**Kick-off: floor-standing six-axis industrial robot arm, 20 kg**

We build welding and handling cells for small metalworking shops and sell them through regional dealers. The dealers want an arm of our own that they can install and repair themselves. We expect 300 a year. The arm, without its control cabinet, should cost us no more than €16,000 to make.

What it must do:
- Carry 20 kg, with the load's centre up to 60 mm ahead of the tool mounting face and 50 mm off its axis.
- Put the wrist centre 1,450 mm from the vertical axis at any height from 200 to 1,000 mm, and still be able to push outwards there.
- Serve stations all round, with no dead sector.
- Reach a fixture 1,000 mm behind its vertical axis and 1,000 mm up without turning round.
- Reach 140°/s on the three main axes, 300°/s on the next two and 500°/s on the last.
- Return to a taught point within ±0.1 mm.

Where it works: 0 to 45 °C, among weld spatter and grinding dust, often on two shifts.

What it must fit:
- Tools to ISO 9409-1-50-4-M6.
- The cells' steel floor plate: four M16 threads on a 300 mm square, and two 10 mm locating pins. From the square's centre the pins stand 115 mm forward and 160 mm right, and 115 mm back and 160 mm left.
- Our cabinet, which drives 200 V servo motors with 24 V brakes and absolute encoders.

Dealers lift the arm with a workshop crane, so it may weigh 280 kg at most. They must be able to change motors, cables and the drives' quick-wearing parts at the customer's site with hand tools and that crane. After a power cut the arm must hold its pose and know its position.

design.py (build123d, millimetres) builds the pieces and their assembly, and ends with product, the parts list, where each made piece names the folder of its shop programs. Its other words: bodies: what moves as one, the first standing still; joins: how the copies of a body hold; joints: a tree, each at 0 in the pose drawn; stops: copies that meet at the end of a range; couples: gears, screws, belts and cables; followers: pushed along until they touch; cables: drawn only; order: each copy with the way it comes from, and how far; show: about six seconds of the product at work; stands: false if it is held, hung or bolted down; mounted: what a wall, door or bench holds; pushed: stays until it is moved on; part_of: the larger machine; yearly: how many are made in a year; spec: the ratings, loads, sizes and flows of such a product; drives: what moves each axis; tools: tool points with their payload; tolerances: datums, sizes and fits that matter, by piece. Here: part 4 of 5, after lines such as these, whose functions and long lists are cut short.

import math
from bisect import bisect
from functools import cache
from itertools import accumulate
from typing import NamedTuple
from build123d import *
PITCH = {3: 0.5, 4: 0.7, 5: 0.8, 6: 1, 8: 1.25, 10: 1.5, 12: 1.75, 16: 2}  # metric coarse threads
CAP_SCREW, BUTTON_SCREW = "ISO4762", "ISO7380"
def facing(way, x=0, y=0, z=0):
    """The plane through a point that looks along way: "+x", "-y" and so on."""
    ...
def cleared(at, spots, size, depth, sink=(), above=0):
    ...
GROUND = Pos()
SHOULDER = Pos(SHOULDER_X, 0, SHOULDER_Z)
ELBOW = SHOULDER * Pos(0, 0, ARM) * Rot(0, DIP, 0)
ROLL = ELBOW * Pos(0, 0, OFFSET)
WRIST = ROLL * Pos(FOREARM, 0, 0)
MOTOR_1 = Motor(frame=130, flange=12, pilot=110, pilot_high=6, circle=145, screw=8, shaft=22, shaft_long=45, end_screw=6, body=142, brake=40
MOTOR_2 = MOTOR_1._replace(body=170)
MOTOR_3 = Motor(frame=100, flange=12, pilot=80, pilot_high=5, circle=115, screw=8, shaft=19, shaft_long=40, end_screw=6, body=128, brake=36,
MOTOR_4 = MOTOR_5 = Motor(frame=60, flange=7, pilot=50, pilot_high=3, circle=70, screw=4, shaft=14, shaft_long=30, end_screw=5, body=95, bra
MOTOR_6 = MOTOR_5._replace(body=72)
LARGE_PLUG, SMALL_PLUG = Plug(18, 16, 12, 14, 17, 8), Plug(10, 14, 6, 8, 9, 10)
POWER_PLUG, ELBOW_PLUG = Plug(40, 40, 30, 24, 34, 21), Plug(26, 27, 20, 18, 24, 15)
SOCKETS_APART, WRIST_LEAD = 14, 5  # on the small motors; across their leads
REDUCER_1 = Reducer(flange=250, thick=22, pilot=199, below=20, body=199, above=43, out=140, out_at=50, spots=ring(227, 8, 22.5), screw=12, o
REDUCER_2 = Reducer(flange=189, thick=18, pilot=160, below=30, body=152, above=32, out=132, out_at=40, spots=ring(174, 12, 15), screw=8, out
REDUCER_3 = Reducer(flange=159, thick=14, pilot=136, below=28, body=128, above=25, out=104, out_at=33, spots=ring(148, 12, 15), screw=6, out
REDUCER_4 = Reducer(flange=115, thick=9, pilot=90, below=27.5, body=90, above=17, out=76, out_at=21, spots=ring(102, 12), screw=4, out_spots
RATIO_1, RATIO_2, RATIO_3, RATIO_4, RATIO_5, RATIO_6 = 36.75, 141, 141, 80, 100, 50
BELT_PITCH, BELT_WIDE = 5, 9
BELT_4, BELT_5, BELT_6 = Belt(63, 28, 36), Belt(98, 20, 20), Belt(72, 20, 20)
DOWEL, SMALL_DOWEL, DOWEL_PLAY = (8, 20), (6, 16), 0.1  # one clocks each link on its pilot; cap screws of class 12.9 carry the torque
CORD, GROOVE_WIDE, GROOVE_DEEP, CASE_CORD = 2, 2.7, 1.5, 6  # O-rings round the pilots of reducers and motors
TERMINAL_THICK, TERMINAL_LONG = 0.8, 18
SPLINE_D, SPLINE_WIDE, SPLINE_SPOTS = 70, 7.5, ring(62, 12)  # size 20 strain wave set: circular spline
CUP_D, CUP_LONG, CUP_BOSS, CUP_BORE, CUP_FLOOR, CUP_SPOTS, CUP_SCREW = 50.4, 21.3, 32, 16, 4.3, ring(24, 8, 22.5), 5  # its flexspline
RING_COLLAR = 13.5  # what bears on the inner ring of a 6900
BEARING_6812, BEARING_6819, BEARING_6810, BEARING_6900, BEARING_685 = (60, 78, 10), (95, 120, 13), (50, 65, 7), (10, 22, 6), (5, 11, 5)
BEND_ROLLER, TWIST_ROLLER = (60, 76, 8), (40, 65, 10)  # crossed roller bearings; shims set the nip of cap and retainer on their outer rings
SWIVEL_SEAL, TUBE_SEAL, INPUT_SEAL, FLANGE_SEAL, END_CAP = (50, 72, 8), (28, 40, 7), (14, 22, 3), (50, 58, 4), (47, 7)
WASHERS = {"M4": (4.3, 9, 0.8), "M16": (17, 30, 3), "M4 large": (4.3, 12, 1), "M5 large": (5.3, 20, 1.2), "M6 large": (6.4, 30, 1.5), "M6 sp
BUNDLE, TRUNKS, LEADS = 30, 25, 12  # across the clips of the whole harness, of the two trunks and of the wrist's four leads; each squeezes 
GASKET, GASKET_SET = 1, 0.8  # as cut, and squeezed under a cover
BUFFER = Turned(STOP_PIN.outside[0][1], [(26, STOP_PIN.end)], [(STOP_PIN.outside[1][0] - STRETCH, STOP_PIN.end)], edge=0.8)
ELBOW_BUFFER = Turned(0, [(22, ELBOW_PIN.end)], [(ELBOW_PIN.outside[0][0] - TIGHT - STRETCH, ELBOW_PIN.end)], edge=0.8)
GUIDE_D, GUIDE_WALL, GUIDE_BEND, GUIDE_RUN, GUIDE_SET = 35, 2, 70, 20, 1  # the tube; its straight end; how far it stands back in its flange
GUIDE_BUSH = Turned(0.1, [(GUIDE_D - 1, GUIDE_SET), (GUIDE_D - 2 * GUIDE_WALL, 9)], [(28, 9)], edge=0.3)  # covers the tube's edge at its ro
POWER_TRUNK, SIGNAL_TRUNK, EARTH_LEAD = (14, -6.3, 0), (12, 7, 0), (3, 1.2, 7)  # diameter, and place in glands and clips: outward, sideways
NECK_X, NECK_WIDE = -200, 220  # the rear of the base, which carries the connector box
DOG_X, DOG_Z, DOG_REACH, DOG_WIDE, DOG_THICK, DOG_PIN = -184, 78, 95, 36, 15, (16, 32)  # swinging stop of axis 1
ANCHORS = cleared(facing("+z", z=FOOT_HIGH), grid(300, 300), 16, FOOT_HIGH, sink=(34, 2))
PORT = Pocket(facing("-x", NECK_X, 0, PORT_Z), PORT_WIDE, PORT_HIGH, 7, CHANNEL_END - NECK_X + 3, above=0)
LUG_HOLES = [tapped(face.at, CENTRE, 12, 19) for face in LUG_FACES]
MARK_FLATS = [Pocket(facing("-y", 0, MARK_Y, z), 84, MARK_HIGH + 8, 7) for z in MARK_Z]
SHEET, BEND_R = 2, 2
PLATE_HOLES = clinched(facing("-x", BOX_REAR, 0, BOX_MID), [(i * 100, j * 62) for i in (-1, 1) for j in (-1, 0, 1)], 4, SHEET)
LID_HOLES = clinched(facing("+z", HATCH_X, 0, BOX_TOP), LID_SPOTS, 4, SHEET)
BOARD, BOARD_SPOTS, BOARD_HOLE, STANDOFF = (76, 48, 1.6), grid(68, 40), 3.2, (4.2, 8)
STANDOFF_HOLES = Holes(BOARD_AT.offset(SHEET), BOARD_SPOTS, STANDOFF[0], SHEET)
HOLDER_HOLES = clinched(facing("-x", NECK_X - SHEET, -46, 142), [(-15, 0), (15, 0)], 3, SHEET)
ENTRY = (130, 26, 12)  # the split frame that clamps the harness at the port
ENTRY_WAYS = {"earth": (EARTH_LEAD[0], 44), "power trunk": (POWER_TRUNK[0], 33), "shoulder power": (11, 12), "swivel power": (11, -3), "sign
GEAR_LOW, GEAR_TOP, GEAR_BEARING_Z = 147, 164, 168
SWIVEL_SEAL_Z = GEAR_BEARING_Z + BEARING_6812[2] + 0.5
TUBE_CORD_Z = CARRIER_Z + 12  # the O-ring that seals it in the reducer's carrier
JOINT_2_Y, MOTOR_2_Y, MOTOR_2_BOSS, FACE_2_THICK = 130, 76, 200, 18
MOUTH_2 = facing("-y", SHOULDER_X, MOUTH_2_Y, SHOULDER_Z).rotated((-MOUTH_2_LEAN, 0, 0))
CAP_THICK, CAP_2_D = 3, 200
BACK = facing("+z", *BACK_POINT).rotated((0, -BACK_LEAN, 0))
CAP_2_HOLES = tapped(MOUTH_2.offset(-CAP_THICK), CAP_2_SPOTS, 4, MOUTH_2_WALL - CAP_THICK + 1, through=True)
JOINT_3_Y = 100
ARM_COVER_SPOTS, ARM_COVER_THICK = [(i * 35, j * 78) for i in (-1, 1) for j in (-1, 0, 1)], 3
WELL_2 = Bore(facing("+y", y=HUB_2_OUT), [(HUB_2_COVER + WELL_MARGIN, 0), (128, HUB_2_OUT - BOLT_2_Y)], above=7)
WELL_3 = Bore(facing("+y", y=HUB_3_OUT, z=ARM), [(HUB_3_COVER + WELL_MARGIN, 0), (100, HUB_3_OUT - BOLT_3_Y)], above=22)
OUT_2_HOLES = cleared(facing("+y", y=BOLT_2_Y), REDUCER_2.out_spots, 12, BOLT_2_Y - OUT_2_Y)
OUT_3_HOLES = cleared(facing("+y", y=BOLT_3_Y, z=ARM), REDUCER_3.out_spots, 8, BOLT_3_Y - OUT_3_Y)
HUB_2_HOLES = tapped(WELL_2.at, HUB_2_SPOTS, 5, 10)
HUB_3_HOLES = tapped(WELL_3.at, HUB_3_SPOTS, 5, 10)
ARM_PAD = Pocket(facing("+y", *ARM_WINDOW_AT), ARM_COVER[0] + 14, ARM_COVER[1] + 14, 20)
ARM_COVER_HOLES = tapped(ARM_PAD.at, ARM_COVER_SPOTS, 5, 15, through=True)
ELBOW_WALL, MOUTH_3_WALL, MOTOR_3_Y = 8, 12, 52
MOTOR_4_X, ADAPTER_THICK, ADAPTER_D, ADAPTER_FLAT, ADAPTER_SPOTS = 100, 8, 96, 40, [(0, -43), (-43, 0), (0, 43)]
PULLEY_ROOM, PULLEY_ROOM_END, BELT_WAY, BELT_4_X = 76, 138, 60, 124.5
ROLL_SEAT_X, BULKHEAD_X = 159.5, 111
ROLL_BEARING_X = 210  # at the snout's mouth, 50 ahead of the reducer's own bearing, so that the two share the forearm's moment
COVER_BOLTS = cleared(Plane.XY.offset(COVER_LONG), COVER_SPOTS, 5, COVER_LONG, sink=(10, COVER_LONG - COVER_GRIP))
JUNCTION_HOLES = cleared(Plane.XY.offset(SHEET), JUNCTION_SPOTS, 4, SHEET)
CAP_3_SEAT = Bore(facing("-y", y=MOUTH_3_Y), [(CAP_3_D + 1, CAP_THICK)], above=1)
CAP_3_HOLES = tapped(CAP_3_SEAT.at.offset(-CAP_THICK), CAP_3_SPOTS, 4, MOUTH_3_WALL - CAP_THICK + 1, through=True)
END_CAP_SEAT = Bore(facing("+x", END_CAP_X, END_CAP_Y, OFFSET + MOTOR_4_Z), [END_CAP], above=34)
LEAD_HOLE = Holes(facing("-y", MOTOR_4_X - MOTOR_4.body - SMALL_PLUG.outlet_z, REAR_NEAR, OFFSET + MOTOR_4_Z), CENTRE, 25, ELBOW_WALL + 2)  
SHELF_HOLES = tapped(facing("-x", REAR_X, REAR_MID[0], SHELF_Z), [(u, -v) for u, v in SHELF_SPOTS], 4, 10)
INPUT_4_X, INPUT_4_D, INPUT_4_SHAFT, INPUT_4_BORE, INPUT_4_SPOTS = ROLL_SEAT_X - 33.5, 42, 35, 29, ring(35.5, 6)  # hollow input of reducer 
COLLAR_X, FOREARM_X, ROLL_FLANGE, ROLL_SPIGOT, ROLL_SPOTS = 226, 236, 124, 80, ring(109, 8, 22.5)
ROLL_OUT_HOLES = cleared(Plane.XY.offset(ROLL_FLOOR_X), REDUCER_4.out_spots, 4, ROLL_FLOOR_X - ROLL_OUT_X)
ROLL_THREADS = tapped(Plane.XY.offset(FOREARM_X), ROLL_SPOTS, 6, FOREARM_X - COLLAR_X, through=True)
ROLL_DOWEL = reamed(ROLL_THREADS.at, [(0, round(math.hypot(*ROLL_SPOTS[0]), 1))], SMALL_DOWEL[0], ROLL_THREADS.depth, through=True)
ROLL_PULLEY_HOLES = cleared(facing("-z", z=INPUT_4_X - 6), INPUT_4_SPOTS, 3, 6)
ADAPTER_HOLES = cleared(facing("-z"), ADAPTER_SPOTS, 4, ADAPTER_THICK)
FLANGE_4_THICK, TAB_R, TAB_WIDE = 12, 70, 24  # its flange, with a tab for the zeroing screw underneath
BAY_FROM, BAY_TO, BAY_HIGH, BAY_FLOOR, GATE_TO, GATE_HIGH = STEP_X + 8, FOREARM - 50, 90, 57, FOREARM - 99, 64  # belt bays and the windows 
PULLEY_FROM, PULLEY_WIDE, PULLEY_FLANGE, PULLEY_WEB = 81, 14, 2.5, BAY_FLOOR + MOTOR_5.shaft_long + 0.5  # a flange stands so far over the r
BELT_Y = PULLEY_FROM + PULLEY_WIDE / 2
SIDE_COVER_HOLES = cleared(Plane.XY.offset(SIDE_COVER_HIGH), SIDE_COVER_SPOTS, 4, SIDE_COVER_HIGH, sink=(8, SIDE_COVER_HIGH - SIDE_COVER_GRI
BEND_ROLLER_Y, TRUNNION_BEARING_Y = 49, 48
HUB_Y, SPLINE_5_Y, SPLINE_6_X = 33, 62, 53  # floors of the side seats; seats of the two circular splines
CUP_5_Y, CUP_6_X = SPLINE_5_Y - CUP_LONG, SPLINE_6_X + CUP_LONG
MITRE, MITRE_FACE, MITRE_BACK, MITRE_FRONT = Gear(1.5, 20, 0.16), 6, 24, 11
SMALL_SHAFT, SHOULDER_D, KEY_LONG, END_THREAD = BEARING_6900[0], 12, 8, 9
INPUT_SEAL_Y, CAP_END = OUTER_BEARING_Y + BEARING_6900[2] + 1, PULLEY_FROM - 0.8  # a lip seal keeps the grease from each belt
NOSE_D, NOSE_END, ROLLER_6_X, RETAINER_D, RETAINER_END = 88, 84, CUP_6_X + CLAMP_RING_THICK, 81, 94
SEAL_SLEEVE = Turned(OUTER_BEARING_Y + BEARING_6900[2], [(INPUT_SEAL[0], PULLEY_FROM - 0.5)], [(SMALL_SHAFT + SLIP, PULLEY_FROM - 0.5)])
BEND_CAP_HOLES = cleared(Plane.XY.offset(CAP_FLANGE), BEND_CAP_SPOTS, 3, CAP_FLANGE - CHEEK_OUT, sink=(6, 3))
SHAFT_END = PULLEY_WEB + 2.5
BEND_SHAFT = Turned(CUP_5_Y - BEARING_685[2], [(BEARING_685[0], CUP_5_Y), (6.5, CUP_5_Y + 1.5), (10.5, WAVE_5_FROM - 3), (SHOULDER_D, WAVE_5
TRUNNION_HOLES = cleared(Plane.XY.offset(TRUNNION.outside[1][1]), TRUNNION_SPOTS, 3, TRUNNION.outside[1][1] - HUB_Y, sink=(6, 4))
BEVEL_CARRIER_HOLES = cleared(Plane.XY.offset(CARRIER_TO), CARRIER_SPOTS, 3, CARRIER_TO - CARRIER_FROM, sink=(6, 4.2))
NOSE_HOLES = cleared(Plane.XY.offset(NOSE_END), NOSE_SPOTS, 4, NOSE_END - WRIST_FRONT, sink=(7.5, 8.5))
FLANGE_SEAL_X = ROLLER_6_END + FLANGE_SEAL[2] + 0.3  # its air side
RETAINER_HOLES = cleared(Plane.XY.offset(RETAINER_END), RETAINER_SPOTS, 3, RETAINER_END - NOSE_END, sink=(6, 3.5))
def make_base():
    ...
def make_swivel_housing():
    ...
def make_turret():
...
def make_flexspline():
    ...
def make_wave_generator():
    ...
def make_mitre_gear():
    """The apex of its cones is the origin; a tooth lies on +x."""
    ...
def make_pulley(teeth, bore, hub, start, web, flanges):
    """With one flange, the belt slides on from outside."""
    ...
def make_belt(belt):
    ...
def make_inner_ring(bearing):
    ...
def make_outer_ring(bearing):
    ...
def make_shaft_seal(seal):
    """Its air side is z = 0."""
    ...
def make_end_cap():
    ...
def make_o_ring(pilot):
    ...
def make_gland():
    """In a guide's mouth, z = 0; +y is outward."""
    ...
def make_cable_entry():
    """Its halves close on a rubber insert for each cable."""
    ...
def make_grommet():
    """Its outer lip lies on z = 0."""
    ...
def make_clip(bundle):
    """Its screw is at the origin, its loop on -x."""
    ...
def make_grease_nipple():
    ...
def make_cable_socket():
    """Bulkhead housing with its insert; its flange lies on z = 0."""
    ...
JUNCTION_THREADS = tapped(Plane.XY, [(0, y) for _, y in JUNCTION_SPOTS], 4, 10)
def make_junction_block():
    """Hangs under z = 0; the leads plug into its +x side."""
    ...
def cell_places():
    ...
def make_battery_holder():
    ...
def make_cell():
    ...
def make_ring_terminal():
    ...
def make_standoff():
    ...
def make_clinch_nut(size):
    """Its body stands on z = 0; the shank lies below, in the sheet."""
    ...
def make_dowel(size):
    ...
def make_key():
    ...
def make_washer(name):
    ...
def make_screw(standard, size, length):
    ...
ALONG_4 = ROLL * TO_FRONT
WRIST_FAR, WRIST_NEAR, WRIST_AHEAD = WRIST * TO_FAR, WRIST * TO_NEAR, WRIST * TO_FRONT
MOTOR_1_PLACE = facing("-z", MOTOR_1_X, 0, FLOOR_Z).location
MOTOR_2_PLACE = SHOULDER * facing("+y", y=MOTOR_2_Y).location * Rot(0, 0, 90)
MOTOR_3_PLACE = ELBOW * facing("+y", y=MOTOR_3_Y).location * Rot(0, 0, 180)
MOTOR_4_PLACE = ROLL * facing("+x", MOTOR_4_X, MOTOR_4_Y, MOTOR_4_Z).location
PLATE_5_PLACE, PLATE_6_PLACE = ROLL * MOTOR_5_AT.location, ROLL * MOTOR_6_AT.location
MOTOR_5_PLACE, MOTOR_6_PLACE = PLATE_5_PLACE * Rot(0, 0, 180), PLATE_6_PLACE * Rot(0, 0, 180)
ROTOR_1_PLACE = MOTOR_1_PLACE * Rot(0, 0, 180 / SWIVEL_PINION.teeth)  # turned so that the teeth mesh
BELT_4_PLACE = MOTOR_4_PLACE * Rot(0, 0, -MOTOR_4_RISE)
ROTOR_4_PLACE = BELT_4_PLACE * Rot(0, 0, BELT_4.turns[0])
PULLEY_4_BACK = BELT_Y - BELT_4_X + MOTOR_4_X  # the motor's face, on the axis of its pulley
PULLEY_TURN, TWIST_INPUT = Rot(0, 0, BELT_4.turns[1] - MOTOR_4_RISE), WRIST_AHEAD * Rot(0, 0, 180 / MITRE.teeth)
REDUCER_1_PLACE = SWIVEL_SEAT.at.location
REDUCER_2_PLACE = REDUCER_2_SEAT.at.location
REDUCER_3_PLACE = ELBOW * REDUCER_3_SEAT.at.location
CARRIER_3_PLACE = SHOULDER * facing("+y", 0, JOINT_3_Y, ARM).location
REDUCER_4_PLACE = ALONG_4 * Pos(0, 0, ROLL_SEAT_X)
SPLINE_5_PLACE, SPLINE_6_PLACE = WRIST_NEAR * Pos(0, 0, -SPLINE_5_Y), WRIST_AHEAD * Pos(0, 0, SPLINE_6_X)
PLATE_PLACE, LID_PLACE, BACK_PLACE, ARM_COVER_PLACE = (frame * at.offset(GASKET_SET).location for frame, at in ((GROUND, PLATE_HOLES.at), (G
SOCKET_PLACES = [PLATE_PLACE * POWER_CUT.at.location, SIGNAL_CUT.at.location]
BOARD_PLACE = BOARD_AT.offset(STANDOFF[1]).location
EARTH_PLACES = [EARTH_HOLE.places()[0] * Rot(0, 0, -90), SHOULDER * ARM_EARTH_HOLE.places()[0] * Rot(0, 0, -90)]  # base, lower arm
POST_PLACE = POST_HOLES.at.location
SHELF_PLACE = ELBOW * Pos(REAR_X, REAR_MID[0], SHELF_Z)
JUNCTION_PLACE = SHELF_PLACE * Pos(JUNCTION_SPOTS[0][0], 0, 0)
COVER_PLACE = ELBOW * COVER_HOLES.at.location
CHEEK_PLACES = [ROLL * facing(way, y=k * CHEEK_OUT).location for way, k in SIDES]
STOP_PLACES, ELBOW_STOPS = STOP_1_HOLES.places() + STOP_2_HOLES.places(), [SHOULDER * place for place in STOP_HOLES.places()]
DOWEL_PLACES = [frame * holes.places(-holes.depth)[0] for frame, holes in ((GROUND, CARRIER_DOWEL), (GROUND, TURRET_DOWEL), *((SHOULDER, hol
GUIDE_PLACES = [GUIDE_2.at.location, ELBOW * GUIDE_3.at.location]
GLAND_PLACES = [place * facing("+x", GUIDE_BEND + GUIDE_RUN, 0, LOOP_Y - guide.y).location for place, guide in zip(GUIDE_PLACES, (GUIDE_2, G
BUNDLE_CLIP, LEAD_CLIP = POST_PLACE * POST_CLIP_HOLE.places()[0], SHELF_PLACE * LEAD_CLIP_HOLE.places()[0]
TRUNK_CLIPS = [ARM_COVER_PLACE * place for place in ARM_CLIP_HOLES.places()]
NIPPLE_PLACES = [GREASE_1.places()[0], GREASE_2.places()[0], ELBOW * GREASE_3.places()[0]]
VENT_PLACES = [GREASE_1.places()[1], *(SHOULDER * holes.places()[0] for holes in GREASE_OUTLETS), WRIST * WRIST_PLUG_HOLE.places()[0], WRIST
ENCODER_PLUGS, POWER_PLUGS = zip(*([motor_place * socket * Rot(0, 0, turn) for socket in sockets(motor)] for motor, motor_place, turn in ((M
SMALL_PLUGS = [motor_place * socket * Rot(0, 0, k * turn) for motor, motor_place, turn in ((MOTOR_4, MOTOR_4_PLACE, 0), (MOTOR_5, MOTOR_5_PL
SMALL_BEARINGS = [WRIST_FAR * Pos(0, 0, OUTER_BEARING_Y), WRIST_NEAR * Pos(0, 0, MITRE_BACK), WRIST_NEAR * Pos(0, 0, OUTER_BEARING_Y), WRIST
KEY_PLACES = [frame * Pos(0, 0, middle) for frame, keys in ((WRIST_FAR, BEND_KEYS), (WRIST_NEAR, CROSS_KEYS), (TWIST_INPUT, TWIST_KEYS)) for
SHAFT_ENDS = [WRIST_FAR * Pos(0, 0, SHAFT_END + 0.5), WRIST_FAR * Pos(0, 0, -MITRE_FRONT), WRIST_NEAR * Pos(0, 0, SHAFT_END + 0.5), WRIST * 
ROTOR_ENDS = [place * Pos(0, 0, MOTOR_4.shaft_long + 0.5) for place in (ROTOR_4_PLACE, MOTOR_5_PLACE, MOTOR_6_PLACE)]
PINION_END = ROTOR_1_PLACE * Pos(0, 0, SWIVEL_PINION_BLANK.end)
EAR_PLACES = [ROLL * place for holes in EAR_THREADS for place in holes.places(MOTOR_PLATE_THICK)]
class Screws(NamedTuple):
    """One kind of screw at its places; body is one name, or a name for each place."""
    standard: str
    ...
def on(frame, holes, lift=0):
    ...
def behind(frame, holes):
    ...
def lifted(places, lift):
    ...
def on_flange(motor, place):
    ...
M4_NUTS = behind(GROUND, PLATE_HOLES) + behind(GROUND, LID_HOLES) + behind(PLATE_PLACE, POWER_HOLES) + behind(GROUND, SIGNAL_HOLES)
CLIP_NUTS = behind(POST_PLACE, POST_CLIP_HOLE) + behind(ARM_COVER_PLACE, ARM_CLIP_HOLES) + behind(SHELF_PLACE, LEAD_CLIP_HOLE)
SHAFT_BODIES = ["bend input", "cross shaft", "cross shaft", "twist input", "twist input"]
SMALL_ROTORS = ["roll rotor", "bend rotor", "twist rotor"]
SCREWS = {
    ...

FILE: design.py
    "Shoulder cap screw": Screws(BUTTON_SCREW, 4, 10, "turret", CAP_2_HOLES.places(CAP_THICK)),
    "Shoulder bolt": Screws(CAP_SCREW, 12, 45, "lower arm", on(SHOULDER, OUT_2_HOLES)),
    "Elbow bolt": Screws(CAP_SCREW, 8, 35, "lower arm", on(SHOULDER, OUT_3_HOLES)),
    "Hub cover screw": Screws(BUTTON_SCREW, 5, 10, "lower arm", [place for holes in (HUB_2_HOLES, HUB_3_HOLES) for place in on(SHOULDER, holes, SHEET)]),
    "Arm cover screw": Screws(BUTTON_SCREW, 5, 12, "lower arm", on(SHOULDER, ARM_COVER_HOLES, GASKET_SET + ARM_COVER_THICK)),
    "Elbow case bolt": Screws(CAP_SCREW, 6, 25, "elbow", on(REDUCER_3_PLACE, case_holes(REDUCER_3))),
    "Elbow motor screw, thread lock": Screws(CAP_SCREW, 8, 25, "elbow", on_flange(MOTOR_3, MOTOR_3_PLACE)),
    "Elbow cap screw": Screws(BUTTON_SCREW, 4, 10, "elbow", on(ELBOW, CAP_3_HOLES, CAP_THICK)),
    "Elbow cover screw": Screws(CAP_SCREW, 5, 20, "elbow", on(COVER_PLACE, COVER_BOLTS)),
    "Shelf screw, thread lock": Screws(BUTTON_SCREW, 4, 10, "elbow", on(ELBOW, SHELF_HOLES, SHEET)),
    "Junction screw, thread lock": Screws(BUTTON_SCREW, 4, 10, "elbow", on(SHELF_PLACE, JUNCTION_HOLES)),
    "Roll case screw": Screws(CAP_SCREW, 4, 16, "elbow", on(REDUCER_4_PLACE, case_holes(REDUCER_4))),
    "Roll motor screw, thread lock": Screws(CAP_SCREW, 4, 16, "elbow", on_flange(MOTOR_4, MOTOR_4_PLACE)),
    "Motor flange screw": Screws(CAP_SCREW, 4, 16, "elbow", on(MOTOR_4_PLACE, ADAPTER_HOLES)),
    "Roll pulley screw, thread lock": Screws(CAP_SCREW, 3, 10, "roll input", on(ALONG_4 * PULLEY_TURN, ROLL_PULLEY_HOLES)),
    "Rotor end screw, thread lock": Screws(BUTTON_SCREW, 5, 10, SMALL_ROTORS, lifted(ROTOR_ENDS, WASHERS["M5 large"][2])),
    "Roll shaft screw": Screws(CAP_SCREW, 4, 16, "forearm", on(ALONG_4, ROLL_OUT_HOLES)),
    "Forearm screw": Screws(CAP_SCREW, 6, 20, "forearm", lifted(on(ALONG_4, ROLL_THREADS), FLANGE_4_THICK)),
    "Zeroing screw": Screws(CAP_SCREW, 8, 12, "forearm", [ALONG_4 * Pos(0, -TAB_R, FOREARM_X + FLANGE_4_THICK)]),
    "Bend motor screw": Screws(CAP_SCREW, 4, 12, "forearm", on_flange(MOTOR_5, MOTOR_5_PLACE)),
    "Twist motor screw": Screws(CAP_SCREW, 4, 12, "forearm", on_flange(MOTOR_6, MOTOR_6_PLACE)),
    "Tension screw, thread lock": Screws(CAP_SCREW, 4, 12, "forearm", lifted(EAR_PLACES, WASHERS["M4"][2])),
    "Side cover screw": Screws(CAP_SCREW, 4, 20, "forearm", [place for cheek in lifted(CHEEK_PLACES, GASKET_SET) for place in on(cheek, SIDE_COVER_HOLES)]),
    "Bend cap screw": Screws(CAP_SCREW, 3, 10, "forearm", on(WRIST_FAR, BEND_CAP_HOLES)),
    "Bend spline screw, thread lock": Screws(CAP_SCREW, 3, 12, "forearm", on(SPLINE_5_PLACE, cleared(Plane.XY, SPLINE_SPOTS, 3, SPLINE_WIDE))),
    "Bend hub screw, thread lock": Screws(CAP_SCREW, CUP_SCREW, 25, "wrist", on(SPLINE_5_PLACE, CUP_HOLES)),
    "Trunnion screw": Screws(CAP_SCREW, 3, 25, "wrist", on(WRIST_NEAR, TRUNNION_HOLES)),
    "Carrier screw, thread lock": Screws(CAP_SCREW, 3, 10, "wrist", on(WRIST_AHEAD, BEVEL_CARRIER_HOLES)),
    "Twist spline screw, thread lock": Screws(CAP_SCREW, 3, 12, "wrist", on(SPLINE_6_PLACE, SPLINE_HOLES)),
    "Nose screw": Screws(CAP_SCREW, 4, 45, "wrist", on(WRIST_AHEAD, NOSE_HOLES)),
    "Retainer screw": Screws(CAP_SCREW, 3, 16, "wrist", on(WRIST_AHEAD, RETAINER_HOLES)),
    "Shaft end screw, thread lock": Screws(BUTTON_SCREW, 4, 8, SHAFT_BODIES, lifted(SHAFT_ENDS, WASHERS["M4 large"][2])),
    "Flange screw, thread lock": Screws(CAP_SCREW, CUP_SCREW, 16, "flange", on(SPLINE_6_PLACE, CUP_HOLES)),
}


def screws(name):
    return [place * make_screw(*SCREWS[name][:3]) for place in SCREWS[name].places]


if __name__ == "__main__":
    zero_mark, cable_socket, side_gasket, side_cover, motor_plate, mitre_gear = make_zero_mark(), make_cable_socket(), make_side_gasket(), make_side_cover(), make_motor_plate(), make_mitre_gear()
    motor_pulley = make_pulley(BELT_5.driving, MOTOR_5.shaft, 22, BAY_FLOOR + MOTOR_5.pilot_high, PULLEY_WEB, flanges=2)
    roll_motor_pulley = make_pulley(BELT_4.driving, MOTOR_4.shaft, 26, PULLEY_4_BACK + MOTOR_4.pilot_high, PULLEY_4_BACK + MOTOR_4.shaft_long + 0.5, flanges=2)
    stop_pin, elbow_stop_pin, buffer, elbow_buffer = make_stop_pin(), make_elbow_stop_pin(), turned(BUFFER), turned(ELBOW_BUFFER)
    guide_flange, guide_bush, gland, seal_sleeve, input_seal = make_guide_flange(), turned(GUIDE_BUSH), make_gland(), make_seal_sleeve(), make_shaft_seal(INPUT_SEAL)
    shaft_pulley = make_pulley(BELT_5.driven, SMALL_SHAFT, RING_COLLAR, SEAL_SLEEVE.end, SHAFT_END + 0.5, flanges=1)
    assembly = Compound(children=[
        GROUND * make_base(),  # Base-1
        *[place * make_washer("M16") for place in ANCHORS.places()],  # Anchor washer
        GROUND * make_swivel_tube(),  # Swivel tube-1
        Pos(0, 0, TUBE_CORD_Z) * make_o_ring(SWIVEL_SEAL[0]),  # Tube O-ring-1
        facing("+x", DOG_X - DOG_THICK / 2, 0, DOG_Z).location * make_stop_dog(),  # Stop dog-1
        facing("+x", NECK_X + 1, 0, DOG_Z).location * make_dowel(DOG_PIN),  # Dog pin-1
        *[place * stop_pin for place in STOP_PLACES],  # Stop pin
        *[place * buffer for place in STOP_PLACES],  # Buffer
        *[place * elbow_stop_pin for place in ELBOW_STOPS],  # Elbow stop pin
        *[place * elbow_buffer for place in ELBOW_STOPS],  # Elbow buffer

        *[place * make_dowel(DOWEL) for place in DOWEL_PLACES],  # Link dowel
        LUG_HOLES[2].places()[0] * make_washer("M12 sealing"),  # Drain ring-1
        PORT.at.offset(SHEET).location * make_cable_entry(),  # Cable entry-1
        PLATE_HOLES.at.location * make_plate_gasket(),  # Plate gasket-1
        LID_HOLES.at.location * make_lid_gasket(),  # Lid gasket-1
        *[place * zero_mark for place in [flat.at.location for flat in MARK_FLATS]],  # Zero mark
        GROUND * make_connector_box(),  # Connector box-1
        PLATE_PLACE * make_connector_plate(),  # Connector plate-1
        *[place * cable_socket for place in SOCKET_PLACES],  # Cable socket
        LID_PLACE * make_battery_lid(),  # Battery lid-1
        *[place * make_standoff() for place in STANDOFF_HOLES.places(-SHEET)],  # Standoff
        BOARD_PLACE * make_battery_board(),  # Battery board-1
        HOLDER_HOLES.at.location * make_battery_holder(),  # Battery holder-1
        *[HOLDER_HOLES.at.location * place * make_cell() for place in cell_places()],  # Cell
        *[place * make_clinch_nut(3) for place in behind(GROUND, HOLDER_HOLES)],  # Holder nut
        *[place * make_clinch_nut(4) for place in M4_NUTS],  # Box nut
        *[place * make_ring_terminal() for place in EARTH_PLACES],  # Earth terminal
        *[place * make_washer("M6 spring") for place in lifted(EARTH_PLACES, TERMINAL_THICK)],  # Earth washer
        BUNDLE_CLIP * make_clip(BUNDLE),  # Bundle clip-1
        GROUND * make_swivel_housing(),  # Swivel housing-1
        REDUCER_1_PLACE * make_cycloidal_case(REDUCER_1),  # Swivel reducer case-1
        REDUCER_1_PLACE * make_swivel_carrier(),  # Swivel reducer carrier-1
        GROUND * make_swivel_sun(),  # Swivel reducer sun-1
        REDUCER_1_PLACE * Pos(0, 0, -CASE_CORD) * make_o_ring(REDUCER_1.pilot),  # Swivel case O-ring-1
        GROUND * make_centre_gear(),  # Centre gear-1
        Pos(0, 0, GEAR_BEARING_Z) * make_outer_ring(BEARING_6812),  # Centre bearing outer ring-1
        Pos(0, 0, GEAR_BEARING_Z) * make_inner_ring(BEARING_6812),  # Centre bearing inner ring-1
        facing("-z", z=SWIVEL_SEAL_Z + SWIVEL_SEAL[2]).location * make_shaft_seal(SWIVEL_SEAL),  # Swivel seal-1
        MOTOR_1_PLACE * make_motor_stator(MOTOR_1),  # Swivel motor stator-1
        MOTOR_1_PLACE * make_motor_brake(MOTOR_1),  # Swivel motor brake-1
        MOTOR_1_PLACE * make_motor_encoder(MOTOR_1),  # Swivel motor encoder-1
        ROTOR_1_PLACE * make_motor_rotor(MOTOR_1),  # Swivel motor rotor-1
        ROTOR_1_PLACE * make_swivel_pinion(),  # Swivel pinion-1
        PINION_END * make_washer("M6 large"),  # Pinion washer-1
        *[place * make_o_ring(MOTOR_1.pilot) for place in lifted([MOTOR_1_PLACE, MOTOR_2_PLACE], MOTOR_1.pilot_high / 2)],  # Large motor O-ring
        *[place * make_plug(LARGE_PLUG) for place in ENCODER_PLUGS],  # Large plug
        *[place * make_plug(POWER_PLUG) for place in POWER_PLUGS[:2]],  # Power plug
        POWER_PLUGS[2] * make_plug(ELBOW_PLUG),  # Elbow power plug-1
        *[place * make_grease_nipple() for place in NIPPLE_PLACES],  # Grease nipple
        *[place * make_washer("M6 sealing") for place in VENT_PLACES],  # Sealing ring
        POST_PLACE * make_harness_bracket(),  # Harness bracket-1
        *[place * make_clinch_nut(6) for place in CLIP_NUTS],  # Clip nut
        GROUND * make_turret(),  # Turret-1
        BACK.location * make_turret_gasket(),  # Turret gasket-1
        BACK_PLACE * make_turret_cover(),  # Turret cover-1
        *[place * guide_flange for place in GUIDE_PLACES],  # Guide flange
        GUIDE_PLACES[0] * make_shoulder_guide(),  # Shoulder guide-1
        GUIDE_PLACES[1] * make_elbow_guide(),  # Elbow guide-1
        *[place * guide_bush for place in GUIDE_PLACES],  # Guide bush
        *[place * gland for place in GLAND_PLACES],  # Gland
        REDUCER_2_PLACE * make_cycloidal_case(REDUCER_2),  # Shoulder reducer case-1
        REDUCER_2_PLACE * make_arm_carrier(REDUCER_2, MOTOR_2, JOINT_2_Y - MOTOR_2_Y),  # Shoulder reducer carrier-1
        MOTOR_2_PLACE * make_input_gear(MOTOR_2),  # Shoulder reducer input gear-1
        REDUCER_2_PLACE * Pos(0, 0, -CASE_CORD) * make_o_ring(REDUCER_2.pilot),  # Shoulder case O-ring-1
        MOTOR_2_PLACE * make_motor_stator(MOTOR_2),  # Shoulder motor stator-1
        MOTOR_2_PLACE * make_motor_brake(MOTOR_2),  # Shoulder motor brake-1
        MOTOR_2_PLACE * make_motor_encoder(MOTOR_2),  # Shoulder motor encoder-1
        MOTOR_2_PLACE * make_motor_rotor(MOTOR_2),  # Shoulder motor rotor-1
        MOUTH_2.location * make_shoulder_cap(),  # Shoulder cap-1
        SHOULDER * make_lower_arm(),  # Lower arm-1
        SHOULDER * WELL_2.at.location * make_shoulder_hub_cover(),  # Shoulder hub cover-1
        SHOULDER * WELL_3.at.location * make_elbow_hub_cover(),  # Elbow hub cover-1
        SHOULDER * ARM_PAD.at.location * make_arm_gasket(),  # Arm gasket-1
        ARM_COVER_PLACE * make_arm_cover(),  # Arm cover-1
        *[place * make_clip(TRUNKS) for place in TRUNK_CLIPS],  # Trunk clip
        ELBOW * make_elbow_housing(),  # Elbow housing-1
        REDUCER_3_PLACE * make_cycloidal_case(REDUCER_3),  # Elbow reducer case-1
        CARRIER_3_PLACE * make_arm_carrier(REDUCER_3, MOTOR_3, JOINT_3_Y - MOTOR_3_Y),  # Elbow reducer carrier-1
        MOTOR_3_PLACE * make_input_gear(MOTOR_3),  # Elbow reducer input gear-1
        REDUCER_3_PLACE * Pos(0, 0, -CASE_CORD) * make_o_ring(REDUCER_3.pilot),  # Elbow case O-ring-1
        MOTOR_3_PLACE * make_motor_stator(MOTOR_3),  # Elbow motor stator-1
        MOTOR_3_PLACE * make_motor_brake(MOTOR_3),  # Elbow motor brake-1
        MOTOR_3_PLACE * make_motor_encoder(MOTOR_3),  # Elbow motor encoder-1
        MOTOR_3_PLACE * make_motor_rotor(MOTOR_3),  # Elbow motor rotor-1
        MOTOR_3_PLACE * Pos(0, 0, MOTOR_3.pilot_high / 2) * make_o_ring(MOTOR_3.pilot),  # Elbow motor O-ring-1
        ELBOW * CAP_3_SEAT.at.location * make_elbow_cap(),  # Elbow cap-1
        SHELF_PLACE * make_junction_bracket(),  # Junction bracket-1
        JUNCTION_PLACE * make_junction_block(),  # Junction block-1
        LEAD_CLIP * make_clip(LEADS),  # Lead clip-1
        COVER_PLACE * make_elbow_cover(),  # Elbow cover-1
        MOTOR_4_PLACE * make_motor_stator(MOTOR_4),  # Roll motor stator-1
        MOTOR_4_PLACE * make_motor_brake(MOTOR_4),  # Roll motor brake-1
        MOTOR_4_PLACE * make_motor_encoder(MOTOR_4),  # Roll motor encoder-1
        ROTOR_4_PLACE * make_motor_rotor(MOTOR_4),  # Roll motor rotor-1
        *[place * make_plug(SMALL_PLUG) for place in SMALL_PLUGS],  # Small plug
        ELBOW * LEAD_HOLE.at.location * make_grommet(),  # Grommet-1
        MOTOR_4_PLACE * make_roll_motor_flange(),  # Roll motor flange-1
        ROTOR_4_PLACE * Pos(0, 0, -PULLEY_4_BACK) * roll_motor_pulley,  # Roll motor pulley-1
        BELT_4_PLACE * Pos(0, 0, BELT_4_X - MOTOR_4_X) * make_belt(BELT_4),  # Roll belt-1
        *[place * make_washer("M5 large") for place in ROTOR_ENDS],  # Rotor end washer
        ELBOW * END_CAP_SEAT.at.location * make_end_cap(),  # End cap-1
        ALONG_4 * PULLEY_TURN * make_roll_pulley(),  # Roll pulley-1
        REDUCER_4_PLACE * make_roll_case(),  # Roll reducer case-1
        REDUCER_4_PLACE * make_roll_output(),  # Roll reducer output-1
        REDUCER_4_PLACE * PULLEY_TURN * make_roll_input(),  # Roll reducer input-1
        REDUCER_4_PLACE * Pos(0, 0, -CASE_CORD) * make_o_ring(REDUCER_4.pilot),  # Roll case O-ring-1
        ALONG_4 * Pos(0, 0, BULKHEAD_X - TUBE_SEAL[2]) * make_shaft_seal(TUBE_SEAL),  # Tube seal-1
        ALONG_4 * Pos(0, 0, ROLL_BEARING_X) * make_outer_ring(BEARING_6819),  # Roll bearing outer ring-1
        ALONG_4 * Pos(0, 0, ROLL_BEARING_X) * make_inner_ring(BEARING_6819),  # Roll bearing inner ring-1
        ALONG_4 * ROLL_DOWEL.places(-ROLL_DOWEL.depth)[0] * make_dowel(SMALL_DOWEL),  # Forearm dowel-1
        ALONG_4 * make_roll_shaft(),  # Roll shaft-1
        ALONG_4 * make_roll_tube(),  # Roll tube-1
        ROLL * make_forearm(),  # Forearm-1
        *[place * side_gasket for place in CHEEK_PLACES],  # Side gasket
        *[place * side_cover for place in lifted(CHEEK_PLACES, GASKET_SET)],  # Side cover
        *[place * motor_plate for place in (PLATE_5_PLACE, PLATE_6_PLACE)],  # Motor plate
        *[place * make_washer("M4") for place in EAR_PLACES],  # Tension washer
        MOTOR_5_PLACE * make_motor_stator(MOTOR_5),  # Bend motor stator-1
        MOTOR_5_PLACE * make_motor_brake(MOTOR_5),  # Bend motor brake-1
        MOTOR_5_PLACE * make_motor_encoder(MOTOR_5),  # Bend motor encoder-1
        MOTOR_5_PLACE * make_motor_rotor(MOTOR_5),  # Bend motor rotor-1
        MOTOR_6_PLACE * make_motor_stator(MOTOR_6),  # Twist motor stator-1
        MOTOR_6_PLACE * make_motor_brake(MOTOR_6),  # Twist motor brake-1
        MOTOR_6_PLACE * make_motor_encoder(MOTOR_6),  # Twist motor encoder-1
        MOTOR_6_PLACE * make_motor_rotor(MOTOR_6),  # Twist motor rotor-1
        *[place * motor_pulley for place in lifted([MOTOR_5_PLACE, MOTOR_6_PLACE], -BAY_FLOOR)],  # Motor pulley
        *[place * shaft_pulley for place in (WRIST_FAR, WRIST_NEAR)],  # Shaft pulley
        PLATE_5_PLACE * Pos(0, 0, BELT_Y - BAY_FLOOR) * make_belt(BELT_5),  # Bend belt-1
        PLATE_6_PLACE * Pos(0, 0, BELT_Y - BAY_FLOOR) * make_belt(BELT_6),  # Twist belt-1
        WRIST * make_wrist_body(),  # Wrist body-1
        WRIST_FAR * make_bend_hub(),  # Bend hub-1
        WRIST_FAR * make_bend_spacer(),  # Bend spacer-1
        WRIST_FAR * make_bend_cap(),  # Bend cap-1
        WRIST_FAR * make_bend_shaft(),  # Bend shaft-1
        WRIST_FAR * Pos(0, 0, BEND_ROLLER_Y) * make_outer_ring(BEND_ROLLER),  # Bend bearing outer ring-1
        WRIST_FAR * Pos(0, 0, BEND_ROLLER_Y) * make_inner_ring(BEND_ROLLER),  # Bend bearing inner ring-1
        WRIST_FAR * Pos(0, 0, BEND_SHAFT.start) * make_outer_ring(BEARING_685),  # Pilot bearing outer ring-1
        WRIST_FAR * Pos(0, 0, BEND_SHAFT.start) * make_inner_ring(BEARING_685),  # Pilot bearing inner ring-1
        SPLINE_5_PLACE * make_circular_spline(),  # Bend circular spline-1
        SPLINE_5_PLACE * make_flexspline(),  # Bend flexspline-1
        WRIST_FAR * Pos(0, 0, SPLINE_5_Y + SPLINE_WIDE) * make_wave_generator(),  # Bend wave generator-1
        WRIST_NEAR * make_trunnion(),  # Trunnion-1
        WRIST_NEAR * make_trunnion_spacer(),  # Trunnion spacer-1
        *[place * seal_sleeve for place in (WRIST_FAR, WRIST_NEAR)],  # Seal sleeve
        *[place * facing("-z", z=INPUT_SEAL_Y + INPUT_SEAL[2]).location * input_seal for place in (WRIST_FAR, WRIST_NEAR)],  # Input seal
        WRIST * facing("-x", FLANGE_SEAL_X).location * make_shaft_seal(FLANGE_SEAL),  # Flange seal-1
        WRIST_NEAR * Pos(0, 0, TRUNNION_BEARING_Y) * make_outer_ring(BEARING_6810),  # Trunnion bearing outer ring-1
        WRIST_NEAR * Pos(0, 0, TRUNNION_BEARING_Y) * make_inner_ring(BEARING_6810),  # Trunnion bearing inner ring-1
        WRIST_NEAR * make_cross_shaft(),  # Cross shaft-1
        *[place * mitre_gear for place in (WRIST_NEAR, TWIST_INPUT)],  # Mitre gear
        *[place * make_outer_ring(BEARING_6900) for place in SMALL_BEARINGS],  # Shaft bearing outer ring
        *[place * make_inner_ring(BEARING_6900) for place in SMALL_BEARINGS],  # Shaft bearing inner ring
        *[place * make_key() for place in KEY_PLACES],  # Key
        *[place * make_washer("M4 large") for place in SHAFT_ENDS],  # Shaft end washer
        WRIST_AHEAD * make_bevel_carrier(),  # Bevel carrier-1
        TWIST_INPUT * make_twist_shaft(),  # Twist shaft-1
        SPLINE_6_PLACE * make_circular_spline(),  # Twist circular spline-1
        SPLINE_6_PLACE * make_flexspline(),  # Twist flexspline-1
        TWIST_INPUT * Pos(0, 0, SPLINE_6_X) * make_wave_generator(),  # Twist wave generator-1
        WRIST_AHEAD * make_wrist_nose(),  # Wrist nose-1
        WRIST_AHEAD * Pos(0, 0, ROLLER_6_X) * make_outer_ring(TWIST_ROLLER),  # Twist bearing outer ring-1
        WRIST_AHEAD * Pos(0, 0, ROLLER_6_X) * make_inner_ring(TWIST_ROLLER),  # Twist bearing inner ring-1
        WRIST_AHEAD * make_bearing_retainer(),  # Bearing retainer-1
        WRIST_AHEAD * Pos(0, 0, CUP_6_X) * make_clamp_ring(),  # Clamp ring-1
        WRIST_AHEAD * make_tool_flange(),  # Tool flange-1
        *screws("Anchor bolt"),  # Anchor bolt
        *screws("Carrier bolt"),  # Carrier bolt
        *screws("Transport screw"),  # Transport screw
        *screws("Drain screw"),  # Drain screw
        *screws("Entry screw, thread lock"),  # Entry screw, thread lock
        *screws("Box screw, thread lock"),  # Box screw, thread lock
        *screws("Earth screw"),  # Earth screw
        *screws("Plate screw"),  # Plate screw
        *screws("Socket screw"),  # Socket screw
        *screws("Lid screw"),  # Lid screw
        *screws("Board screw"),  # Board screw
        *screws("Holder screw"),  # Holder screw
        *screws("Mark screw"),  # Mark screw
        *screws("Guide screw, thread lock"),  # Guide screw, thread lock
        *screws("Clip screw, thread lock"),  # Clip screw, thread lock
        *screws("Vent screw"),  # Vent screw
        *screws("Swivel case bolt"),  # Swivel case bolt
        *screws("Centre gear screw, thread lock"),  # Centre gear screw, thread lock
        *screws("Pinion screw, thread lock"),  # Pinion screw, thread lock
        *screws("Swivel motor screw"),  # Swivel motor screw
        *screws("Bracket screw, thread lock"),  # Bracket screw, thread lock
        *screws("Turret bolt"),  # Turret bolt
        *screws("Turret cover screw"),  # Turret cover screw
        *screws("Shoulder case bolt"),  # Shoulder case bolt
        *screws("Shoulder motor screw"),  # Shoulder motor screw
        *screws("Input gear screw, thread lock"),  # Input gear screw, thread lock
        *screws("Shoulder cap screw"),  # Shoulder cap screw
        *screws("Shoulder bolt"),  # Shoulder bolt
        *screws("Elbow bolt"),  # Elbow bolt
        *screws("Arm cover screw"),  # Arm cover screw
        *screws("Hub cover screw"),  # Hub cover screw
        *screws("Elbow case bolt"),  # Elbow case bolt
        *screws("Elbow motor screw, thread lock"),  # Elbow motor screw, thread lock
        *screws("Elbow cap screw"),  # Elbow cap screw
        *screws("Elbow cover screw"),  # Elbow cover screw
        *screws("Shelf screw, thread lock"),  # Shelf screw, thread lock
        *screws("Junction screw, thread lock"),  # Junction screw, thread lock
        *screws("Roll case screw"),  # Roll case screw
        *screws("Roll motor screw, thread lock"),  # Roll motor screw, thread lock
        *screws("Motor flange screw"),  # Motor flange screw
        *screws("Roll pulley screw, thread lock"),  # Roll pulley screw, thread lock
        *screws("Rotor end screw, thread lock"),  # Rotor end screw, thread lock
        *screws("Roll shaft screw"),  # Roll shaft screw
        *screws("Forearm screw"),  # Forearm screw
        *screws("Zeroing screw"),  # Zeroing screw
        *screws("Bend motor screw"),  # Bend motor screw
        *screws("Twist motor screw"),  # Twist motor screw
        *screws("Tension screw, thread lock"),  # Tension screw, thread lock
        *screws("Side cover screw"),  # Side cover screw
        *screws("Bend cap screw"),  # Bend cap screw
        *screws("Bend spline screw, thread lock"),  # Bend spline screw, thread lock
        *screws("Bend hub screw, thread lock"),  # Bend hub screw, thread lock
        *screws("Trunnion screw"),  # Trunnion screw
        *screws("Carrier screw, thread lock"),  # Carrier screw, thread lock
        *screws("Twist spline screw, thread lock"),  # Twist spline screw, thread lock
        *screws("Nose screw"),  # Nose screw
        *screws("Retainer screw"),  # Retainer screw
        *screws("Shaft end screw, thread lock"),  # Shaft end screw, thread lock
        *screws("Flange screw, thread lock"),  # Flange screw, thread lock
    ])


# ================================================================ the product

ORANGE, DARK_RED, BLACK = "#f26f1d paint", "#9c4a44 paint", "black paint"
IRON, ALLOY, DC01, MILD, GEAR_STEEL, TOUGH = "ductile iron", "aluminium A356", "steel DC01", "mild steel S235", "case-hardening steel 16MnCr5", "alloy steel 42CrMo4"
C45, WROUGHT, MARK_ALLOY, NBR, S355, RACE_STEEL = "steel C45", "aluminium 6061-T6", "aluminium 5052-H32", "rubber NBR", "structural steel S355", "bearing steel 100Cr6"


def xyz(vector):
    return [round(v, 4) for v in Vector(vector)]


def spot(frame, *point):
    return xyz((frame * Pos(*point)).position)


def way(frame, *direction):
    """A direction of a frame; its z if none is given."""
    return xyz((frame * Pos(*(direction or (0, 0, 1)))).position - frame.position)


def copies(name, *numbers):
    """The copies with these numbers; the first if none is given, and all of a kind of screw."""
    numbers = numbers or (range(1, len(SCREWS[name].places) + 1) if name in SCREWS else [1])
    return [f"{name}-{k}" for k in numbers]


def first(*names):
    return [f"{name}-1" for name in names]


def threads(holes):
    return [{"male": False, "d": holes.d, "pitch": PITCH[holes.d], "from": spot(place, 0, 0, 0), "to": spot(place, 0, 0, -holes.depth)} for place in holes.places()]


def made(material, finish, *names):
    return {name: {"folder": name.lower().replace(" ", "_"), "material": material, "finish": finish} for name in names}


def bought(name, material, finish, grams, holes=None, **more):
    return {"bought": name, "material": material, "finish": finish, "grams": grams, **({"threads": threads(holes)} if holes else {}), **more}


def servo(name, motor, rating, brake, grams):
    unit = f"AC servo motor {motor.frame} frame, 200 V, {rating}, with 24 V spring brake {brake} N m, 17-bit absolute encoder, thermal switch and shaft seal"
    return {f"{name} stator": bought(unit, "steel", BLACK, round(0.54 * grams)), f"{name} rotor": bought(unit, "steel", "ground steel", round(0.26 * grams), motor_end_thread(motor)),
            f"{name} brake": bought(unit, "steel", BLACK, round(0.17 * grams)), f"{name} encoder": bought(unit, "aluminium", "black plastic", round(0.03 * grams))}


def reducer_parts(name, unit, parts):
    return {f"{name} {part}": bought(unit, "steel", "ground steel", *rest) for part, *rest in parts}


def rings(name, unit, grams=None):
    if not grams:
        return {f"{name} {part} ring": {"bought": unit} for part in ("outer", "inner")}
    return {f"{name} {part} ring": bought(unit, "bearing steel", "ground steel", round(share * grams)) for part, share in (("outer", 0.6), ("inner", 0.4))}


def sized(sizes):
    return " x ".join(str(size) for size in sizes)


def lip_seal(seal, grams):
    return bought(f"rotary shaft seal {sized(seal)}, type A, nbr", "rubber", "black rubber", grams)


def o_ring(pilot):
    return {"bought": f"ORING {pilot - 2 * GROOVE_DEEP:g}x{CORD}"}


def timing_belt(belt, grams):
    return bought(f"timing belt round-tooth {BELT_PITCH} mm, {BELT_WIDE} wide, endless, {belt.teeth * BELT_PITCH} long, {belt.teeth} teeth", "rubber", "black rubber", grams, flexible=True)


def buffer_bush(bush, grams):
    return bought(f"polyurethane bush 90 Shore A, {bush.outside[0][0]:g} x {bush.inside[0][0]:g} x {bush.end - bush.start:g}", "TPU", "black rubber", grams)


CUP_SET = [("circular spline", 100), ("flexspline", 56), ("wave generator", 110)]
# Before milling, the iron castings are stress-relieved and the aluminium ones aged to T6; the gear rooms are filled with grease
# Thread lock also seals the holes that run through into grease; the reducers' output faces, the wrist's fixed joints, the elbow's cover and the guides' flanges are bedded in liquid gasket
# The box's wall is masked where it lies on the base's bare face, and so are the seats of the screws of lid and plate: that earths them
PIECES = {
    **made(IRON, DARK_RED, "Base"),
    **made(IRON, ORANGE, "Swivel housing", "Turret", "Lower arm"),
    **made(ALLOY, ORANGE, "Elbow housing", "Elbow cover", "Forearm", "Side cover", "Wrist body"),
    **made("ABS", "black plastic", "Shoulder cap", "Elbow cap"),
    **made(DC01, DARK_RED, "Connector box", "Connector plate", "Battery lid"),
    **made(DC01, ORANGE, "Turret cover", "Arm cover", "Shoulder hub cover", "Elbow hub cover"),
    **made(MILD, ORANGE, "Guide flange", "Shoulder guide", "Elbow guide"),
    **made(DC01, "zinc steel", "Junction bracket", "Clamp ring"),
    **made(MILD, "zinc steel", "Motor plate", "Harness bracket"),
    **made(S355, "blackened steel", "Stop dog"),
    **made(MARK_ALLOY, "aluminium", "Zero mark"),
    **made(NBR, "black rubber", "Side gasket", "Plate gasket", "Lid gasket", "Turret gasket", "Arm gasket"),
    **made(GEAR_STEEL, "ground steel", "Centre gear", "Swivel pinion"),
    **made(RACE_STEEL, "ground steel", "Seal sleeve"),
    **made(WROUGHT, "aluminium", "Roll pulley"),
    **made(TOUGH, "ground steel", "Bend shaft", "Cross shaft", "Twist shaft"),
    **made(TOUGH, ORANGE, "Roll shaft"),
    **made(TOUGH, "blackened steel", "Tool flange", "Stop pin", "Elbow stop pin"),
    **made(C45, "steel", "Swivel tube", "Roll tube", "Bend hub", "Bend spacer", "Bend cap", "Trunnion", "Trunnion spacer", "Bevel carrier"),
    **made(C45, "blackened steel", "Bearing retainer"),
    **made(WROUGHT, ORANGE, "Wrist nose", "Roll motor flange"),
    **made("FR4", "green", "Battery board"),
    **servo("Swivel motor", MOTOR_1, "2.5 kW, 8 N m, 4000 rpm", 12, 10500),
    **servo("Shoulder motor", MOTOR_2, "3 kW, 9.5 N m, 4000 rpm", 16, 12400),
    **servo("Elbow motor", MOTOR_3, "1.2 kW, 3.8 N m, 4500 rpm", 8, 5400),
    **servo("Roll motor", MOTOR_4, "400 W, 1.27 N m, 6000 rpm", 1.3, 1600),
    **servo("Bend motor", MOTOR_5, "400 W, 1.27 N m, 6000 rpm", 1.3, 1600),
    **servo("Twist motor", MOTOR_6, "200 W, 0.64 N m, 6000 rpm", 1.3, 1200),
    **reducer_parts("Swivel reducer", f"cycloidal reducer, hollow, {RATIO_1} to 1, 980 N m, with angular bearings for 2450 N m of tilt", [("case", 10200), ("carrier", 6600, output_threads(REDUCER_1)), ("sun", 560, SUN_THREADS)]),
    **reducer_parts("Shoulder reducer", f"cycloidal reducer, {RATIO_2} to 1, 1000 N m, with angular bearings for 2700 N m of tilt", [("case", 4200), ("carrier", 6700, output_threads(REDUCER_2)), ("input gear", 230)]),
    **reducer_parts("Elbow reducer", f"cycloidal reducer, {RATIO_3} to 1, 412 N m, with angular bearings for 1660 N m of tilt", [("case", 2700), ("carrier", 3400, output_threads(REDUCER_3)), ("input gear", 190)]),

    **reducer_parts("Roll reducer", f"sealed strain wave reducer with through bore {INPUT_4_BORE} and flange {REDUCER_4.flange}, {RATIO_4} to 1, 63 N m, with crossed roller bearing", [("case", 1400), ("output", 480, output_threads(REDUCER_4)), ("input", 130, INPUT_4_THREADS)]),
    **reducer_parts("Bend", f"three-part strain wave reducer, {SPLINE_D} across, keyed bore {SMALL_SHAFT}, output for M{CUP_SCREW}, {RATIO_5} to 1, 40 N m", CUP_SET),
    **reducer_parts("Twist", f"three-part strain wave reducer, {SPLINE_D} across, keyed bore {SMALL_SHAFT}, output for M{CUP_SCREW}, {RATIO_6} to 1, 25 N m", CUP_SET),
    **rings("Centre bearing", f"thin section bearing {sized(BEARING_6812)}, radial, 11.4 kN", 105),
    **rings("Roll bearing", f"thin section bearing {sized(BEARING_6819)}, radial, sealed, 19 kN", 300),
    **rings("Trunnion bearing", f"thin section bearing {sized(BEARING_6810)}, radial, sealed, 6.1 kN", 52),
    **rings("Bend bearing", f"crossed roller bearing {sized(BEND_ROLLER)}, sealed, clearance C1, 8.7 kN", 90),
    **rings("Twist bearing", f"crossed roller bearing {sized(TWIST_ROLLER)}, sealed, clearance C1, split outer ring, 10.6 kN", 160),
    **rings("Shaft bearing", "BEARING 6900"),
    **rings("Pilot bearing", "BEARING 685"),
    "Swivel seal": lip_seal(SWIVEL_SEAL, 37), "Tube seal": lip_seal(TUBE_SEAL, 10), "Input seal": lip_seal(INPUT_SEAL, 2), "Flange seal": lip_seal(FLANGE_SEAL, 5),
    "End cap": bought(f"sealing end cap {sized(END_CAP)}, nbr over steel", "rubber", "black rubber", 14),
    "Swivel case O-ring": o_ring(REDUCER_1.pilot), "Shoulder case O-ring": o_ring(REDUCER_2.pilot), "Elbow case O-ring": o_ring(REDUCER_3.pilot), "Roll case O-ring": o_ring(REDUCER_4.pilot),
    "Large motor O-ring": o_ring(MOTOR_1.pilot), "Elbow motor O-ring": o_ring(MOTOR_3.pilot), "Tube O-ring": o_ring(SWIVEL_SEAL[0]),
    "Sealing ring": bought("flat sealing ring DIN 7603 6 x 10 x 1, copper, for M6", "copper", "copper", 0.4),
    "Drain ring": bought("flat sealing ring DIN 7603 12 x 18 x 1.5, copper, for M12", "copper", "copper", 1.8),
    "Gland": bought(f"split cable clamp insert for a tube of {GUIDE_D - 2 * GUIDE_WALL} bore, for cables of {POWER_TRUNK[0]}, {SIGNAL_TRUNK[0]} and {EARTH_LEAD[0]}, nbr", "rubber", "black rubber", 12),
    "Guide bush": bought(f"edge protecting bush for a tube of {GUIDE_D - 2 * GUIDE_WALL} bore, nbr", "rubber", "black rubber", 2),
    "Cable entry": bought(f"split cable entry frame {sized(ENTRY)} with {len(ENTRY_WAYS)} rubber inserts and strain relief", "PA6-GF30", "black plastic", 42),
    "Grommet": bought(f"split grommet for a {LEAD_HOLE.d} mm hole in a wall of {ELBOW_WALL}, for two cables of {WRIST_LEAD}, nbr", "rubber", "black rubber", 7),
    "Roll belt": timing_belt(BELT_4, 10), "Bend belt": timing_belt(BELT_5, 15), "Twist belt": timing_belt(BELT_6, 11),
    "Roll motor pulley": bought(f"timing pulley HTD 5M, {BELT_4.driving} teeth, {BELT_WIDE} mm belt, two flanges, bore {MOTOR_4.shaft}, keyway", "aluminium", "aluminium", 64),
    "Motor pulley": bought(f"timing pulley HTD 5M, {BELT_5.driving} teeth, {BELT_WIDE} mm belt, two flanges, bore {MOTOR_5.shaft}, keyway", "aluminium", "aluminium", 30),
    "Shaft pulley": bought(f"timing pulley HTD 5M, {BELT_5.driven} teeth, {BELT_WIDE} mm belt, one flange, bore {SMALL_SHAFT}, keyway", "aluminium", "aluminium", 17),
    "Mitre gear": bought(f"mitre gear, module {MITRE.module}, {MITRE.teeth} teeth, hardened, bore {SMALL_SHAFT}, keyway", "steel", "blackened steel", 35),
    "Key": bought(f"parallel key DIN6885 A 3 x 3 x {KEY_LONG}, steel C45", "steel", "steel", 0.5),
    "Buffer": buffer_bush(BUFFER, 8), "Elbow buffer": buffer_bush(ELBOW_BUFFER, 5),
    "Bundle clip": bought(f"P-clip {BUNDLE} mm, rubber-lined steel, M6", "zinc steel", "black rubber", 24),
    "Trunk clip": bought(f"P-clip {TRUNKS} mm, rubber-lined steel, M6", "zinc steel", "black rubber", 20),
    "Lead clip": bought(f"P-clip {LEADS} mm, rubber-lined steel, M6", "zinc steel", "black rubber", 11),
    "Grease nipple": {**bought("straight ball-head lubricating nipple with M6 thread, 7 across flats", "zinc steel", "zinc steel", 3.1), "threads": [{"male": True, "d": 6, "pitch": 1, "from": [0, 0, -5.5], "to": [0, 0, 0]}]},
    "Large plug": bought("keyed elbow plug for a servo motor's encoder, size 15, 630 V 20 A", "zinc", "black plastic", 24),
    "Power plug": bought("keyed elbow plug for a servo motor, size 24, 500 V, power contacts of 46 A, with brake contacts", "aluminium", "black plastic", 150),
    "Elbow power plug": bought("keyed elbow plug for a servo motor, size M23, 630 V 30 A, with brake contacts", "zinc", "black plastic", 80),
    "Small plug": bought("keyed elbow plug for a servo motor, size 8, 250 V 9 A", "PBT", "black plastic", 3),
    "Cable socket": bought("heavy-duty bulkhead connector, size 24 B, keyed, six modular inserts, 500 V, contacts of 70 A for axes 1 and 2, 40 A for axis 3 and 10 A for the rest", "aluminium", "grey paint", 380),
    "Junction block": bought("junction block with twelve keyed plug-in sockets, 250 V 32 A", "PBT", "grey plastic", 175, JUNCTION_THREADS),
    "Battery holder": bought("battery holder 2 x AA, two pairs of leads with plugs", "PP", "black plastic", 12),
    "Cell": bought("lithium thionyl chloride cell ER14505, size AA, primary, 3.6 V 2.4 Ah", "steel", "grey plastic", 17),
    "Earth terminal": bought("crimp ring terminal M6, bare, 1.5-2.5 mm2", "copper, tinned", "tin", 1.1),
    "Earth washer": bought("spring lock washer M6, DIN 127 B, 6.1 x 11.8 x 1.6", "spring steel", "zinc steel", 0.8),
    "Holder nut": {"bought": "CLINCH M3"}, "Box nut": {"bought": "CLINCH M4"}, "Clip nut": {"bought": "CLINCH M6"},
    "Standoff": {"bought": f"STANDOFF M3x{STANDOFF[1]}"},
    "Dog pin": {"bought": f"ISO2338 {DOG_PIN[0]}x{DOG_PIN[1]}"},
    "Link dowel": {"bought": f"ISO2338 {DOWEL[0]}x{DOWEL[1]}"}, "Forearm dowel": {"bought": f"ISO2338 {SMALL_DOWEL[0]}x{SMALL_DOWEL[1]}"},
    "Anchor washer": {"bought": "ISO7089 M16"}, "Tension washer": {"bought": "ISO7089 M4"},
    "Pinion washer": bought("large or penny washer M6, 30 x 1.5, zinc steel", "zinc steel", "zinc steel", 8),
    "Rotor end washer": bought("large or penny washer M5, 20 x 1.2, zinc steel", "zinc steel", "zinc steel", 2.7),
    "Shaft end washer": bought("large or penny washer ISO7093 M4, 12 x 1, zinc steel", "zinc steel", "zinc steel", 0.8),
    **{name: {"bought": f"{kind.standard} M{kind.size}x{kind.length}", "finish": "blackened steel"} for name, kind in SCREWS.items()},
}
PIECES["Anchor bolt"] = {**bought("socket-head anchor bolt M16, drawn down to the floor plate", "steel", "blackened steel", 85, hosted=True),
                         "threads": [{"male": True, "d": 16, "pitch": PITCH[16], "from": [0, 0, -SCREWS["Anchor bolt"].length], "to": [0, 0, 0]}]}


def casing(motor):
    return first(f"{motor} stator", f"{motor} brake", f"{motor} encoder")


def whole(motor):
    return casing(motor) + first(f"{motor} rotor")


def both_rings(bearing, number=1):
    return [f"{bearing} {part} ring-{number}" for part in ("outer", "inner")]


BODIES = {
    "base": first("Base"),
    "stop dog": first("Stop dog"),
    "turret": [*first("Turret", "Swivel housing", "Swivel reducer case", "Swivel case O-ring", "Centre bearing outer ring", "Swivel seal", "Harness bracket", "Clip nut", "Turret cover", "Shoulder reducer case", "Shoulder case O-ring", "Shoulder cap"),
               *first("Turret gasket", "Guide flange", "Shoulder guide", "Guide bush", "Gland", "Bundle clip", "Sealing ring"), "Link dowel-2",
               *casing("Swivel motor"), *casing("Shoulder motor"), *copies("Large motor O-ring", 1, 2), *copies("Large plug", 1, 2), *copies("Power plug", 1, 2), *copies("Grease nipple", 1, 2), *copies("Stop pin", 3, 4), *copies("Buffer", 3, 4), "Zero mark-2"],
    "centre gear": first("Centre gear", "Swivel reducer sun", "Centre bearing inner ring"),
    "swivel rotor": first("Swivel motor rotor", "Swivel pinion", "Pinion washer"),
    "shoulder rotor": first("Shoulder motor rotor", "Shoulder reducer input gear"),
    "lower arm": [*first("Lower arm", "Shoulder reducer carrier", "Elbow reducer carrier", "Shoulder hub cover", "Elbow hub cover", "Arm cover", "Arm gasket"), *copies("Trunk clip", 1, 2), *copies("Clip nut", 2, 3),
                  *copies("Elbow stop pin", 1, 2), *copies("Elbow buffer", 1, 2), *copies("Link dowel", 3, 4), *copies("Sealing ring", 2, 3), "Earth terminal-2", "Earth washer-2"],
    "elbow": [*first("Elbow housing", "Elbow reducer case", "Elbow case O-ring", "Elbow motor O-ring", "Elbow cap", "Elbow cover", "Junction bracket", "Junction block", "Roll motor flange", "End cap", "Roll reducer case",
                     "Roll case O-ring", "Tube seal", "Roll belt", "Roll bearing outer ring", "Grommet", "Elbow guide", "Elbow power plug", "Lead clip"),
              *casing("Elbow motor"), *casing("Roll motor"), *copies("Small plug", 1, 2), "Large plug-3", "Grease nipple-3", "Guide flange-2", "Guide bush-2", "Gland-2", "Clip nut-4"],
    "elbow rotor": first("Elbow motor rotor", "Elbow reducer input gear"),
    "roll input": first("Roll reducer input", "Roll pulley"),
    "roll rotor": first("Roll motor rotor", "Roll motor pulley", "Rotor end washer"),
    "forearm": [*first("Forearm", "Roll shaft", "Roll tube", "Roll reducer output", "Roll bearing inner ring", "Bend cap", "Bend circular spline", "Bend bearing outer ring", "Trunnion bearing outer ring", "Shaft bearing outer ring", "Bend belt", "Twist belt"),
                *first("Forearm dowel", "Input seal"), "Sealing ring-5",
                *casing("Bend motor"), *casing("Twist motor"), *copies("Small plug", 3, 4, 5, 6), *copies("Motor plate", 1, 2), *copies("Tension washer", *range(1, 9)), *copies("Side cover", 1, 2), *copies("Side gasket", 1, 2)],
    "bend input": [*first("Bend shaft", "Bend wave generator", "Pilot bearing inner ring", "Shaft bearing inner ring", "Shaft pulley", "Shaft end washer", "Seal sleeve"), *copies("Key", 1, 2)],
    "bend rotor": [*first("Bend motor rotor", "Motor pulley"), "Rotor end washer-2"],
    "wrist": [*first("Wrist body", "Bend hub", "Bend spacer", "Bend flexspline", "Bend bearing inner ring", "Pilot bearing outer ring", "Trunnion", "Trunnion bearing inner ring", "Bevel carrier", "Wrist nose", "Twist circular spline",
                     "Twist bearing outer ring", "Bearing retainer", "Trunnion spacer", "Flange seal"), *copies("Shaft bearing outer ring", 2, 3, 4, 5), *copies("Sealing ring", 4, 6), "Input seal-2"],
    "cross shaft": [*first("Cross shaft", "Mitre gear"), "Shaft pulley-2", "Seal sleeve-2", *copies("Shaft bearing inner ring", 2, 3), *copies("Shaft end washer", 2, 3), *copies("Key", 3, 4)],
    "twist input": [*first("Twist shaft", "Twist wave generator"), "Mitre gear-2", *copies("Shaft bearing inner ring", 4, 5), *copies("Shaft end washer", 4, 5), *copies("Key", 5, 6)],
